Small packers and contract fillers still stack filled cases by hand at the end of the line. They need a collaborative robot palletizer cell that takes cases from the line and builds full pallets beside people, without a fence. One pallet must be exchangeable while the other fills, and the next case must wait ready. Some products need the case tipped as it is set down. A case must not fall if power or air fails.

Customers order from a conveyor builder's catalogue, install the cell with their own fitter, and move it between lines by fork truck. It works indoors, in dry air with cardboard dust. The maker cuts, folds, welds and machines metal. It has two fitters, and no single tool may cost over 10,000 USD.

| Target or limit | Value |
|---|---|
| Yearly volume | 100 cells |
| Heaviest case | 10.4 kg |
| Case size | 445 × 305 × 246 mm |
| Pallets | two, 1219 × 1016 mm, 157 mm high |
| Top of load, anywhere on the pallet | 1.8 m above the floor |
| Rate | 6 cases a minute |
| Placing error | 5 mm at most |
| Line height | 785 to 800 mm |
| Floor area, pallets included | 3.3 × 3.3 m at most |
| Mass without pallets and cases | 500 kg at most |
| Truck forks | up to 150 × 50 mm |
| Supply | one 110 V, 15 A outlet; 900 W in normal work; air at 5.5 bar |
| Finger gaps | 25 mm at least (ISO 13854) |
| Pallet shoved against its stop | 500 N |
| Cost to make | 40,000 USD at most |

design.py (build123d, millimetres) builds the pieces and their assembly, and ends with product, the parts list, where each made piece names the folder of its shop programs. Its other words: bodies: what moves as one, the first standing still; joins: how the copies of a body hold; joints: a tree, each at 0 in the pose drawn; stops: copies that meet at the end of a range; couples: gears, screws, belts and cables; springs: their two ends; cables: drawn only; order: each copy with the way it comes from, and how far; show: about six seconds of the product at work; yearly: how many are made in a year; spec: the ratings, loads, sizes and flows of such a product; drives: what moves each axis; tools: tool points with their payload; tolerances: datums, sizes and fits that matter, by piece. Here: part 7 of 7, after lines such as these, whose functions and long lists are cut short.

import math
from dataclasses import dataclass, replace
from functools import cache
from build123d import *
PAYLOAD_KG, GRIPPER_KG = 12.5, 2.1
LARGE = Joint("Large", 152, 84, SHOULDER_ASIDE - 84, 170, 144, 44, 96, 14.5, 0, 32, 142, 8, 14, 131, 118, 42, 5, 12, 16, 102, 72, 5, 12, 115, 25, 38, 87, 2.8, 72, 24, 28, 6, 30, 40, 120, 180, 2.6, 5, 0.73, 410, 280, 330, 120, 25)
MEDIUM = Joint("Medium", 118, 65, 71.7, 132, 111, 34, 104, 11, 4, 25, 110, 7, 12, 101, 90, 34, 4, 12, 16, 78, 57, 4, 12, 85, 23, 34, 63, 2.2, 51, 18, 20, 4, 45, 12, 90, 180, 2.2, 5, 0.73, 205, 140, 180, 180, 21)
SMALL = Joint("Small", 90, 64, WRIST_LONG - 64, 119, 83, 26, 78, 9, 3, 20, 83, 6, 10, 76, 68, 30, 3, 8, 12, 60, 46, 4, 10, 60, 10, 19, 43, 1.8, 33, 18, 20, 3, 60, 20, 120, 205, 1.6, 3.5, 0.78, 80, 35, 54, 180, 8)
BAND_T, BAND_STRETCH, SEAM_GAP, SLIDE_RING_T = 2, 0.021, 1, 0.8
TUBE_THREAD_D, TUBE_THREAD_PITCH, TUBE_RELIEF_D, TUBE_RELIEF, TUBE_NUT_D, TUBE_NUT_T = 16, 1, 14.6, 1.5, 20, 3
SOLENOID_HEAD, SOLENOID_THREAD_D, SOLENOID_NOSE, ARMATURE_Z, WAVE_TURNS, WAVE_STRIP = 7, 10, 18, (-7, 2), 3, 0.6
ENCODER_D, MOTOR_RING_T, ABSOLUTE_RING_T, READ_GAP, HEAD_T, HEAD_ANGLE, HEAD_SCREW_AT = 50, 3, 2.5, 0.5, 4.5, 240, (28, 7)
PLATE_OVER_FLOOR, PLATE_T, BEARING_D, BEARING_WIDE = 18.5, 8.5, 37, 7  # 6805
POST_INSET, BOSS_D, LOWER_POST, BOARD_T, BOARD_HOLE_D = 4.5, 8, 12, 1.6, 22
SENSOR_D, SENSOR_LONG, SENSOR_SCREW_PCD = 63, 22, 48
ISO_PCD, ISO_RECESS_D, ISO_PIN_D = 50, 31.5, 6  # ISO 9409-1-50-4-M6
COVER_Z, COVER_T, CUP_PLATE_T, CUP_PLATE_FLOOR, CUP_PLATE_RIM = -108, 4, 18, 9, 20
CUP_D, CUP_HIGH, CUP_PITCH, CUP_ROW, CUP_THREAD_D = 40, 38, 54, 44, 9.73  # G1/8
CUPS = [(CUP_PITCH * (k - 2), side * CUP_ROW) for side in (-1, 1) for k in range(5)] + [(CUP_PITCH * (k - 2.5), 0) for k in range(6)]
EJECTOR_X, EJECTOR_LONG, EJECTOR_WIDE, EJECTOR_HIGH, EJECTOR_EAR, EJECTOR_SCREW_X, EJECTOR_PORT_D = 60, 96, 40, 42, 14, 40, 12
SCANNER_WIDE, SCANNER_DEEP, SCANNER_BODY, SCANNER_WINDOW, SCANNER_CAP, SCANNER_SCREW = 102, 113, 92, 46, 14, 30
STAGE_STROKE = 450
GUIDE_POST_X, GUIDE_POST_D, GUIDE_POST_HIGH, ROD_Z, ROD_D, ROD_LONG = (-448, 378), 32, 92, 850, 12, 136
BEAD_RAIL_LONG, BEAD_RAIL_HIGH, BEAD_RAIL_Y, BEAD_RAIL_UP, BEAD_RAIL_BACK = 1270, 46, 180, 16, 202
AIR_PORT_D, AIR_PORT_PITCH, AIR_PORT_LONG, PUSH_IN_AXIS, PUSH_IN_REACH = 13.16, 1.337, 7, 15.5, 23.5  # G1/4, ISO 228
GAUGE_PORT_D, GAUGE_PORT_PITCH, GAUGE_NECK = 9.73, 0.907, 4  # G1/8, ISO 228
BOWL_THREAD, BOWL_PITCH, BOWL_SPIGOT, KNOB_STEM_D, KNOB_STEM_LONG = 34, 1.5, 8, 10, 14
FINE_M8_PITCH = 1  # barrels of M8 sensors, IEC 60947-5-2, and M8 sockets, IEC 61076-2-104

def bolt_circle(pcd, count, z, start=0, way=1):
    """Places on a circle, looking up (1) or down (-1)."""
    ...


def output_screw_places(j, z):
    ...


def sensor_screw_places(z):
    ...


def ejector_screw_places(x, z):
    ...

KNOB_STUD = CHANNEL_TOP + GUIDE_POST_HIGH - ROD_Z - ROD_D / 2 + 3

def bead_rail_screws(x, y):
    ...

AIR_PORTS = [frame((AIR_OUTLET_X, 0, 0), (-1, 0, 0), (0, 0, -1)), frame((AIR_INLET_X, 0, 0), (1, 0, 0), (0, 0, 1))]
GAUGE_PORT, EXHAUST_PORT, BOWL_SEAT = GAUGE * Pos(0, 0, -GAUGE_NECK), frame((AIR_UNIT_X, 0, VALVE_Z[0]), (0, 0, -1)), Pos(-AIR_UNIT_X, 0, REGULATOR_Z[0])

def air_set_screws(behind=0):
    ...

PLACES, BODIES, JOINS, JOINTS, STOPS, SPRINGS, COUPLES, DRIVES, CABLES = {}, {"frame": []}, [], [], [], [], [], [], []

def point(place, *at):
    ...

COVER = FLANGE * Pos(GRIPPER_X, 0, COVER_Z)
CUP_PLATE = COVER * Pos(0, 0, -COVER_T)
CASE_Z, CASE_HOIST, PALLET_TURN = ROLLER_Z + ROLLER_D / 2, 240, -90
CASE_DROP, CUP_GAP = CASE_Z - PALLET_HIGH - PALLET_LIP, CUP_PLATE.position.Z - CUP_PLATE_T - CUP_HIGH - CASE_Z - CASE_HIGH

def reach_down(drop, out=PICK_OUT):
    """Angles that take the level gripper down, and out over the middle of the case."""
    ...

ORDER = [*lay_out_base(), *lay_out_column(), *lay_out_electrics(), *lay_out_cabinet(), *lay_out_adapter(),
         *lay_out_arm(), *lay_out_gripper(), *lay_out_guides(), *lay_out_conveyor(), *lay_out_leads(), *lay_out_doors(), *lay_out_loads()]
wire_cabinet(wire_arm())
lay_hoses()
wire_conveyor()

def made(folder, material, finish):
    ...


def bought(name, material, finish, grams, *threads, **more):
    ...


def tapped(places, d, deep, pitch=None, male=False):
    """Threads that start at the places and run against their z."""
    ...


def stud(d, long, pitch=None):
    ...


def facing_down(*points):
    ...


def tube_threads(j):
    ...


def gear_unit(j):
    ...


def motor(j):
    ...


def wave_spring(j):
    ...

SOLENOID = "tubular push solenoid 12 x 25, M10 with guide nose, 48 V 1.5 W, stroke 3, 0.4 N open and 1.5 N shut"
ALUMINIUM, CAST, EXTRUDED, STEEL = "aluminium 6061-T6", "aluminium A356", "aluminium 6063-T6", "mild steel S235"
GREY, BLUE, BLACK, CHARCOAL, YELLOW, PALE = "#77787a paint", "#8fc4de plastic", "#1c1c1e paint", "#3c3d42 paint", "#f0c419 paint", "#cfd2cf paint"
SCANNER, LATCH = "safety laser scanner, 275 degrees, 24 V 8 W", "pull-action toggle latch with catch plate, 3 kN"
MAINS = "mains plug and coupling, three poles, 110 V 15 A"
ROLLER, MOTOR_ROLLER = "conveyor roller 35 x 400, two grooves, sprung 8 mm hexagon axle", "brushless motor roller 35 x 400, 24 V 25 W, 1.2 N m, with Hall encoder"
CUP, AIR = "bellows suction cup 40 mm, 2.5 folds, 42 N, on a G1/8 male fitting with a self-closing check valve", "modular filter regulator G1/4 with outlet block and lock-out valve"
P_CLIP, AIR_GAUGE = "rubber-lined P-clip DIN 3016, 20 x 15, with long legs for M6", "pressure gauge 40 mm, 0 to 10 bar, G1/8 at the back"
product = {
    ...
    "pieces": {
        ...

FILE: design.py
        "Medium slide ring": made("medium_slide_ring", "PTFE", "white plastic"),
        "Medium output flange": made("medium_output_flange", ALUMINIUM, "aluminium"),
        "Medium cable tube": made("medium_cable_tube", ALUMINIUM, "aluminium") | {"threads": tube_threads(MEDIUM)},
        "Medium rotor adapter": made("medium_rotor_adapter", ALUMINIUM, "aluminium"),
        "Medium mounting plate": made("medium_mounting_plate", ALUMINIUM, "aluminium"),
        "Medium brake star": made("medium_brake_star", "steel C45", "blackened steel"),
        "Medium brake shroud": made("medium_brake_shroud", "PA12", "white plastic"),
        "Medium drive board": made("medium_drive_board", "FR4", "green"),
        "Medium gear case": bought(gear_unit(MEDIUM), "alloy steel", "grey steel", 800),
        "Medium gear output": bought(gear_unit(MEDIUM), "alloy steel", "bright steel", 440, tapped(output_screw_places(MEDIUM, -SEAM_GAP), MEDIUM.out_m, 2.2 * MEDIUM.out_m)),
        "Medium wave generator": bought(gear_unit(MEDIUM), "alloy steel", "bright steel", 220),
        "Medium stator stack": bought(motor(MEDIUM), "laminated silicon steel", "steel", 291),
        "Medium stator windings": bought(motor(MEDIUM), "copper, potted", "copper", 170),
        "Medium rotor": bought(motor(MEDIUM), "steel ring with neodymium magnets", "nickel", 191),
        "Small housing": made("small_housing", CAST, GREY),
        "Small lid": made("small_lid", "ABS", BLUE),
        "Small lid gasket": made("small_lid_gasket", "foam", "black rubber"),
        "Small seal band": made("small_seal_band", "rubber NBR", "black rubber"),
        "Small slide ring": made("small_slide_ring", "PTFE", "white plastic"),
        "Small output flange": made("small_output_flange", ALUMINIUM, "aluminium"),
        "Small cable tube": made("small_cable_tube", ALUMINIUM, "aluminium") | {"threads": tube_threads(SMALL)},
        "Small rotor adapter": made("small_rotor_adapter", ALUMINIUM, "aluminium"),
        "Small mounting plate": made("small_mounting_plate", ALUMINIUM, "aluminium"),
        "Small brake star": made("small_brake_star", "steel C45", "blackened steel"),
        "Small brake shroud": made("small_brake_shroud", "PA12", "white plastic"),
        "Small drive board": made("small_drive_board", "FR4", "green"),
        "Small gear case": bought(gear_unit(SMALL), "alloy steel", "grey steel", 390),
        "Small gear output": bought(gear_unit(SMALL), "alloy steel", "bright steel", 220, tapped(output_screw_places(SMALL, -SEAM_GAP), SMALL.out_m, 2.2 * SMALL.out_m)),
        "Small wave generator": bought(gear_unit(SMALL), "alloy steel", "bright steel", 150),
        "Small stator stack": bought(motor(SMALL), "laminated silicon steel", "steel", 68),
        "Small stator windings": bought(motor(SMALL), "copper, potted", "copper", 70),
        "Small rotor": bought(motor(SMALL), "steel ring with neodymium magnets", "nickel", 54),
        "Brake pin": made("brake_pin", "alloy steel 42CrMo4", "blackened steel"),
        "Brake pin bush": bought("wrapped composite bush 4 x 5.5 x 4, bronze and PTFE lined", "steel", "bronze", 0.3),
        "Brake friction washer": made("brake_friction_washer", "phenolic laminate", "brown plastic"),
        "Brake spring": made("brake_spring", "stainless steel 304", "steel"),
        "Brake solenoid": bought(SOLENOID, "steel", "nickel", 12, stud(SOLENOID_THREAD_D, PLATE_T - 0.5, 1)),
        "Brake solenoid plunger": bought(SOLENOID, "steel", "steel", 2.5),
        "Large brake wave spring": bought(wave_spring(LARGE), "spring steel", "bright steel", 6, flexible=True),
        "Medium brake wave spring": bought(wave_spring(MEDIUM), "spring steel", "bright steel", 3, flexible=True),
        "Small brake wave spring": bought(wave_spring(SMALL), "spring steel", "bright steel", 1.5, flexible=True),
        "Lid screw": bought("socket sealing screw M3x8, with an O-ring captive under its head", "stainless steel", "steel", 0.9, stud(3, 8)),
        "Brake circlip": bought("shaft circlip DIN 471 30 x 1.5, groove 28.6 x 1.6", "spring steel", "blackened spring steel", 3.2),
        "Input bearing outer ring": {"bought": "BEARING 6805"},
        "Input bearing inner ring": {"bought": "BEARING 6805"},
        "Tube bearing outer ring": {"bought": "BEARING 6803"},
        "Tube bearing inner ring": {"bought": "BEARING 6803"},
        "Motor encoder ring": bought("incremental magnetic encoder ring 50, bore 30", "steel", "dark grey steel", 22),
        "Motor encoder head": bought("incremental encoder read head, 5 V", "PC", "black plastic", 3, tapped([Pos(HEAD_SCREW_AT[0], side * HEAD_SCREW_AT[1], HEAD_T) for side in (-1, 1)], 3, HEAD_T)),
        "Absolute encoder ring": bought("absolute magnetic encoder ring 50, bore 17, 19 bit", "steel", "dark grey steel", 28),
        "Encoder nut": bought("slotted round nut M16x1, 20 wide, 3 thick", "brass", "brass", 2.7, tapped([Pos(0, 0, TUBE_NUT_T)], TUBE_THREAD_D, TUBE_NUT_T, TUBE_THREAD_PITCH)),
        "Absolute encoder head": bought("absolute encoder read head, 5 V", "PC", "black plastic", 3),
        "Plate standoff": bought("hexagon standoff M3 x 12, stud 14", "steel", "nickel", 3, stud(3, 14), tapped([Pos(0, 0, LOWER_POST)], 3, 7)),
        "Lid standoff 12": bought("hexagon standoff M3 x 12, stud 6", "brass", "nickel", 2, stud(3, 6), tapped([Pos(0, 0, 12)], 3, 7)),
        "Lid standoff 20": bought("hexagon standoff M3 x 20, stud 6", "brass", "nickel", 4, stud(3, 6), tapped([Pos(0, 0, 20)], 3, 7)),
        "Lid standoff 35": bought("hexagon standoff M3 x 35, stud 6", "brass", "nickel", 7, stud(3, 6), tapped([Pos(0, 0, 35)], 3, 7)),
        "Lid standoff 40": bought("hexagon standoff M3 x 40, stud 6", "brass", "nickel", 8, stud(3, 6), tapped([Pos(0, 0, 40)], 3, 7)),
        "Upper arm tube": made("upper_arm_tube", ALUMINIUM, "aluminium"),
        "Forearm tube": made("forearm_tube", ALUMINIUM, "aluminium"),
        "Upper arm shoulder end": made("upper_arm_shoulder_end", ALUMINIUM, "aluminium"),
        "Upper arm elbow end": made("upper_arm_elbow_end", ALUMINIUM, "aluminium"),
        "Forearm elbow end": made("forearm_elbow_end", ALUMINIUM, "aluminium"),
        "Forearm wrist end": made("forearm_wrist_end", ALUMINIUM, "aluminium"),
        "Upper arm hose clamp": bought("band clamp 106 with hose holder", "stainless steel", "steel", 75),
        "Forearm hose clamp": bought("band clamp 86 with hose holder", "stainless steel", "steel", 65),
        "Tool housing": made("tool_housing", ALUMINIUM, "aluminium"),
        "Tool board": made("tool_board", "FR4", "green"),
        "Force torque sensor": bought("six-axis force torque sensor with tool flange ISO 9409-1-50-4-M6, 24 V", "aluminium", "aluminium", 190, tapped(bolt_circle(ISO_PCD, 4, 0, 45, -1), 6, 10), tapped(sensor_screw_places(SENSOR_LONG), 4, 9)),
        "Tool socket": bought("tool socket M8x1, eight poles, with plug", "brass", "nickel", 8, stud(8, 7, FINE_M8_PITCH)),
        "Small gland": bought("brass cable gland M12", "brass", "nickel", 14, stud(12, 9, 1.5)),
        "Clocking dowel": {"bought": "ISO2338 4x12"},
        "Link pin": {"bought": "ISO2338 4x8"},
        "Foot dowel": {"bought": "ISO2338 8x20"},
        "Flange dowel": {"bought": "ISO2338 6x14"},
        "Gripper bar": made("gripper_bar", ALUMINIUM, "aluminium"),
        "Gripper post": made("gripper_post", ALUMINIUM, "aluminium"),
        "Vacuum cover": made("vacuum_cover", ALUMINIUM, "black"),
        "Chamber gasket": made("chamber_gasket", "foam", "black rubber"),
        "Cup plate": made("cup_plate", "ABS", "black plastic"),
        "Gripper shell": made("gripper_shell", "PA12", "#eeeeea plastic"),
        "Gripper plug": bought("M12 bulkhead socket with its plug, eight poles, 24 V", "brass", "brass", 22, stud(12, 13, 1.5)),
        "Vacuum ejector": bought("multi-stage vacuum ejector with normally open valve, non-return valve, blow-off valve and vacuum switch, 24 V 2 W", "PA6", "grey plastic", 140, tapped(ejector_screw_places(0, 0), 5, EJECTOR_EAR)),
        "Ejector O-ring": {"bought": "ORING 16x2"},
        "Chamber screw": bought("socket sealing screw M5x16, with an O-ring captive under its head", "stainless steel", "steel", 4, stud(5, 16)),
        "Suction cup fitting": bought(CUP, "aluminium", "aluminium", 4, tapped([Pos(0, 0, 7.5)], CUP_THREAD_D, 7.5, 0.907, True)),
        "Suction cup": bought(CUP, "silicone rubber", "#1f8a4c rubber", 10),
        "Gripper air fitting": bought("push-in bulkhead fitting M10 for 6 mm tube", "brass", "nickel", 9, stud(10, 7)),
        "Pallet guide": made("pallet_guide", STEEL, YELLOW),
        "Stop strip": made("stop_strip", "HDPE", "black plastic"),
        "Lead tie": bought("cable tie 3.5 x 100", "PA6", "black plastic", 0.2, flexible=True),
        "Guide root": made("guide_root", STEEL, YELLOW),
        "Scanner cradle": made("scanner_cradle", STEEL, YELLOW),
        "Cradle floor": made("cradle_floor", STEEL, YELLOW),
        "Guide foot": made("guide_foot", STEEL, YELLOW),
        "Root shim": bought("shim washer 13 x 24 x 1", "steel", "zinc steel", 2.5),
        "Scanner guard": made("scanner_guard", STEEL, YELLOW),
        "Cable grommet": bought("rubber grommet for a 16 mm hole in 5 mm plate", "rubber", "black rubber", 2),
        "Scanner body": bought(SCANNER, "aluminium", "#f0a818 paint", 1100, tapped(facing_down((-SCANNER_SCREW, 32, 0), (SCANNER_SCREW, 32, 0)), 6, 12)),
        "Scanner window": bought(SCANNER, "PC", "black plastic", 300),
        "Scanner cap": bought(SCANNER, "PC", "yellow plastic", 100),
        "Conveyor frame deck": made("conveyor_frame_deck", STEEL, BLACK),
        "Conveyor frame foot": made("conveyor_frame_foot", STEEL, BLACK),
        "Conveyor end foot": made("conveyor_end_foot", STEEL, BLACK),
        "Docking pin": made("docking_pin", STEEL, BLACK),
        "Conveyor frame rail": made("conveyor_frame_rail", STEEL, BLACK),
        "Leg tie": made("leg_tie", STEEL, PALE),
        "Side channel": made("side_channel", STEEL, PALE),
        "Tie bar": made("tie_bar", STEEL, PALE),
        "Lower leg": made("lower_leg", STEEL, PALE),
        "Upper leg": made("upper_leg", STEEL, PALE),
        "Leg sole": made("leg_sole", STEEL, PALE),
        "Pivot plate": made("pivot_plate", STEEL, PALE),
        "Knee brace": made("knee_brace", STEEL, PALE),
        "End stop": made("end_stop", STEEL, YELLOW),
        "Guide post": made("guide_post", ALUMINIUM, "black"),
        "Guide rod": made("guide_rod", "stainless steel 304", "steel"),
        "Side rail": made("side_rail", ALUMINIUM, "aluminium"),
        "Rail plate": made("rail_plate", "galvanised steel DX51D", "zinc steel"),
        "Roller": bought(ROLLER, "steel", "zinc steel", 480),
        "Roller axle": bought(ROLLER, "steel", "steel", 185),
        "Motor roller": bought(MOTOR_ROLLER, "steel", "zinc steel", 1050),
        "Motor roller axle": bought(MOTOR_ROLLER, "steel", "steel", 185),
        "Round belt": bought("polyurethane round belt 4 x 180", "TPU", "red rubber", 3),
        "Star knob": bought("star knob 50 with M8 stud", "PA6", "black plastic", 35, stud(8, KNOB_STUD)),
        "Rod knob": bought("ball knob 54 with M6 stud", "bakelite", "black plastic", 90, stud(6, 10)),
        "Bead rail": bought("stock bead guide rail for conveyors, 46 high, cut to 1270, with M5 nuts in its back", "aluminium", "aluminium", 1550, tapped([p for x in GUIDE_POST_X for p in bead_rail_screws(-x, BEAD_RAIL_BACK)], 5, 7.5)),
        "Bead rail bracket": made("bead_rail_bracket", "galvanised steel DX51D", "zinc steel"),
        "Photo eye": bought("photoelectric sensor on mounting block, 24 V", "ABS", "black plastic", 110, tapped(facing_down((0, 0, 0)), 8, 16)),
        "Wire tray": bought("wire mesh cable tray 50 x 40, 815 long", "steel", "zinc steel", 480),
        "Tray tie": bought("cable tie 3.5 x 100", "PA6", "black plastic", 0.2, flexible=True),
        "Control box body": made("control_box_body", STEEL, PALE),
        "Control box left end": made("control_box_left_end", STEEL, PALE),
        "Control box right end": made("control_box_right_end", STEEL, PALE),
        "Control box front": made("control_box_front", STEEL, PALE),
        "Control box door": made("control_box_door", STEEL, PALE),
        "Door hook": bought("headed weld stud 6, head 12", "mild steel S235", "copper plated steel", 2.5),
        "Control box vent": bought("snap-in vent grille 64 x 64", "ABS", "black plastic", 16),
        "Roller drive card": bought("rail drive card for two brushless motor rollers, 24 V 4 A", "PC", "black plastic", 220),
        "Control box switch": bought("rotary isolator switch, two poles, 110 V 20 A, 22 mm hole", "PC", "red plastic", 130, stud(22, 20, 1.5)),
        "Control box lock": bought("slotted screw lock for enclosure doors, M6 x 12, head 28", "zinc", "chrome", 22, stud(6, 12)),
        "Air set bracket": made("air_set_bracket", STEEL, PALE),
        "Air set": bought(AIR, "aluminium", "#e4e2da paint", 430, tapped(air_set_screws(), 5, 10), tapped([*AIR_PORTS, EXHAUST_PORT], AIR_PORT_D, AIR_PORT_LONG + 4, AIR_PORT_PITCH),
                          tapped([GAUGE_PORT], GAUGE_PORT_D, AIR_PORT_LONG + 4, GAUGE_PORT_PITCH), tapped([BOWL_SEAT], BOWL_THREAD, BOWL_SPIGOT, BOWL_PITCH, male=True)),
        "Regulator knob": bought(AIR, "acetal (POM)", "grey plastic", 18),
        "Filter bowl": bought(AIR, "PC", "clear", 35, tapped([Pos()], BOWL_THREAD, BOWL_SPIGOT, BOWL_PITCH)),
        "Air gauge": bought(AIR_GAUGE, "steel", "black paint", 45, tapped([Pos(0, 0, -GAUGE_NECK)], GAUGE_PORT_D, AIR_PORT_LONG, GAUGE_PORT_PITCH, male=True)),
        "Air gauge dial": bought(AIR_GAUGE, "aluminium", "white paint", 5),
        "Lock-out knob": bought(AIR, "ABS", "red plastic", 30),
        "Valve silencer": bought("sintered silencer G1/4", "bronze", "bronze", 15, stud(AIR_PORT_D, AIR_PORT_LONG, AIR_PORT_PITCH)),
        "Outlet elbow": bought("push-in swivel elbow G1/4 for 6 mm tube", "PBT", "white plastic", 15, stud(AIR_PORT_D, AIR_PORT_LONG, AIR_PORT_PITCH)),
        "Inlet elbow": bought("push-in swivel elbow G1/4 for 8 mm tube", "PBT", "white plastic", 16, stud(AIR_PORT_D, AIR_PORT_LONG, AIR_PORT_PITCH)),
        "Toggle latch": bought(LATCH, "steel", "zinc steel", 240),
        "Latch catch": bought(LATCH, "steel", "zinc steel", 45),
        "Mains plug": bought(MAINS, "PA6", "yellow plastic", 26),
        "Mains plug collar": bought(MAINS, "PA6", "white plastic", 26),
        "Mains coupling": bought(MAINS, "PA6", "black plastic", 55),
        "Mains coupling cap": bought(MAINS, "PA6", "white plastic", 30),
        "Air plug": bought("coupling plug DN 7.2 with push-in end for 8 mm tube", "brass", "brass", 85),
        "Air coupling": bought("self-closing quick coupling socket DN 7.2 with barb for 10 mm hose", "brass", "brass", 190),
        "Air hose end": bought("end of the compressed-air hose 10 x 17, 20 bar", "rubber NBR", "black rubber", 9),
        "Hose clip": bought("worm-drive hose clip 12 to 20, DIN 3017", "stainless steel", "steel", 12),
        "P-clip band": bought(P_CLIP, "steel", "zinc steel", 13.1),
        "P-clip liner": bought(P_CLIP, "rubber", "black rubber", 2.8, flexible=True),
        "Hose elbow": bought("conduit end with push-in elbow for 6 mm tube", "PA6", "white plastic", 28),
        "Pallet": bought("plastic pallet 1219 x 1016", "HDPE", "#1560d8 plastic", 20000, prop=True),
        "Case": bought("filled corrugated case", "card", "#b9814f paint", 10400, prop=True),
        "Button screw M5x10": {"bought": "ISO7380 M5x10"},
        "Button screw M5x8": {"bought": "ISO7380 M5x8"},
        "Set screw M5x8": {"bought": "ISO4026 M5x8"},
        "Cap screw M5x35": {"bought": "ISO4762 M5x35"},
        "Countersunk screw M6x16": {"bought": "ISO10642 M6x16"},
        "Button screw M4x6": {"bought": "ISO7380 M4x6"},
        "Button screw M4x8": {"bought": "ISO7380 M4x8"},
        "Cap screw M10x25": {"bought": "ISO4762 M10x25"},
        "Cap screw M10x30": {"bought": "ISO4762 M10x30"},
        "Lock nut M5": {"bought": "ISO7040 M5"},
        "Button screw M5x16": {"bought": "ISO7380 M5x16"},
        "Cap screw M6x12": {"bought": "ISO4762 M6x12"},
        "Set screw M6x6": {"bought": "ISO4026 M6x6"},
        "Set screw M8x20": {"bought": "ISO4026 M8x20"},
        "Hex bolt M6x20": {"bought": "ISO4017 M6x20"},
        "Lock nut M6": {"bought": "ISO7040 M6"},
        "Hex bolt M8x25": {"bought": "ISO4017 M8x25"},
        "Cap screw M8x25": {"bought": "ISO4762 M8x25"},
        "Cap screw M5x16": {"bought": "ISO4762 M5x16"},
        "Cap screw M5x12": {"bought": "ISO4762 M5x12"},
        "Cap screw M3x16": {"bought": "ISO4762 M3x16"},
        "Cap screw M3x6": {"bought": "ISO4762 M3x6"},
        "Cap screw M4x16": {"bought": "ISO4762 M4x16"},
        "Cap screw M4x12": {"bought": "ISO4762 M4x12"},
        "Cap screw M3x12": {"bought": "ISO4762 M3x12"},
        "Cap screw M4x10": {"bought": "ISO4762 M4x10"},
        "Countersunk screw M4x12": {"bought": "ISO10642 M4x12"},
        "Countersunk screw M3x10": {"bought": "ISO10642 M3x10"},
        "Countersunk screw M4x16": {"bought": "ISO10642 M4x16"},
        "Cap screw M5x20": {"bought": "ISO4762 M5x20"},
        "Cap screw M6x16": {"bought": "ISO4762 M6x16"},
        "Button screw M6x16": {"bought": "ISO7380 M6x16"},
        "Hex bolt M12x120": {"bought": "ISO4017 M12x120"},
        "Lock nut M12": {"bought": "ISO7040 M12"},
        "Button screw M6x20": {"bought": "ISO7380 M6x20"},
        "Hex bolt M8x16": {"bought": "ISO4017 M8x16"},
        "Lock nut M8": {"bought": "ISO7040 M8"},
        "Nut M5": {"bought": "ISO4032 M5"},
        "Hex bolt M8x20": {"bought": "ISO4017 M8x20"},
        "Countersunk screw M6x25": {"bought": "ISO10642 M6x25"},
    },
    "bodies": BODIES,
    "joins": JOINS,  # every screw and standoff that is tapped into metal in arm, gripper and column is set with medium threadlocker; bolts through sheet have lock nuts
    "tolerances": {"together": [["Column head", "Arm adapter"]]},  # screwed together, the two have their dowel holes reamed in one pass, and stay a pair
    "joints": JOINTS,
    "couples": COUPLES,
    "stops": STOPS,
    "springs": SPRINGS,
    "drives": DRIVES,
    "tools": [{"on": "Cup plate-1", "at": point(CUP_PLATE, 0, 0, -CUP_PLATE_T - CUP_HIGH), "payload_kg": PAYLOAD_KG - GRIPPER_KG}],
    # Supply: one 110 V 15 A outlet -> plug -> inlet -> isolator -> breaker -> terminals.
    #   Earth goes from the terminals to the bar on the panel, and from there by a lead each to deck, cabinet and the four doors; the conveyor's box, its door and both channels each have a lead from the box's terminals.
    # 110 V 6 A -> arm controller, whose 48 V 13 A rail and RS-485 pair run by the arm cable and the harness from board to board.
    #   Each joint's drive board has a three-phase bridge for its motor, a switch for its brake solenoid, and inputs for both encoders.
    #   At peak torque a phase carries 25 A in the large joints, 21 A in the elbow and 8 A in the wrists; bridges, copper and plugs are sized for that.
    #   The harness ends on the tool board, which makes 24 V 0.6 A for the force sensor and the tool socket, switches the ejector's two valves and reads its vacuum switch.
    # 110 V -> two safety contactors in series -> 48 V 10 A supply -> lift drive -> lift motor with encoder and brake (one hybrid cable, by the energy chain and the column's head); the two magnetic end sensors go to the drive.
    #   Behind the contactors too: the conveyor box's isolator -> terminals -> 24 V supply -> drive card -> two motor rollers; the controller starts and stops each zone by the sixth socket's lead.
    # 24 V 5 A supply -> signal terminals -> safety relay, contactor coils, buttons, lamp and fan; one lead joins them to the controller's inputs and outputs.
    # Stop: the mushroom button and the rear scanner go in two channels to the safety relay; the front scanners reach it through the controller's safety board, so that any of them stops arm and lift.
    #   A scanner's stop is of category 2: the drives brake and hold under power. The button's is of category 1: the drives brake to rest, and 0.5 s later the relay drops both contactors,
    #   the lift drive's torque and the controller's 48 V, so that the pins rise into stars that stand. Only a failure of the mains drops them at speed.
    #   The case stays on the cups in each event: without current the ejector's valve is open, no stop vents the air, and the non-return valve keeps the vacuum if the air fails.
    #.
    # Air: 5.5 bar -> coupling -> tube in the wire tray -> lock-out valve and regulator -> energy chain -> hose on the arm -> ejector -> chamber -> a check valve for each cup.
    "cables": CABLES,
    "order": ORDER,
    "show": [
        {"move": {**reach_down(CUP_GAP - 0.5), "roller 18": -360}, "seconds": 0.7},
        {"move": {"lift": CASE_HOIST / 2, "first case.slide": CASE_HOIST}, "seconds": 0.7},
        {"move": {"base": PALLET_TURN, "first case.turn": PALLET_TURN, "roller 6": -720}, "seconds": 1.2},
        {"move": {"lift": 0, "first case.slide": 0}, "seconds": 0.4, "steady": True},
        *[{"move": {**reach_down(CUP_GAP - 2 + CASE_DROP * k / 6), "first case.slide": -CASE_DROP * k / 6}, "seconds": 0.17, "steady": True} for k in range(1, 7)],
        {"move": {"lift": STAGE_STROKE, **reach_down(CASE_DROP / 2)}, "seconds": 1.1},
        {"move": {"base": -40, "wrist 2": 25, "wrist 3": 90, **reach_down(0, 0)}, "seconds": 0.8},
        {"move": {"lift": 0, "base": 0, "wrist 2": 0, "wrist 3": 0}, "seconds": 1},
    ],
    "spec": {"grams": 460000, "volts": 110, "watts": 900,  # the cell's mass is an estimate, with pallets and cases; the arm alone weighs 33.5 kg
             "flows": [{"of": "air", "bar": 0.6, "in": point(CUP_PLATE, *CUPS[0], -CUP_PLATE_T - 6), "out": point(COVER, EJECTOR_X, 0, -1), "bore": 3.5}]},  # vacuum, from a cup to the ejector
}
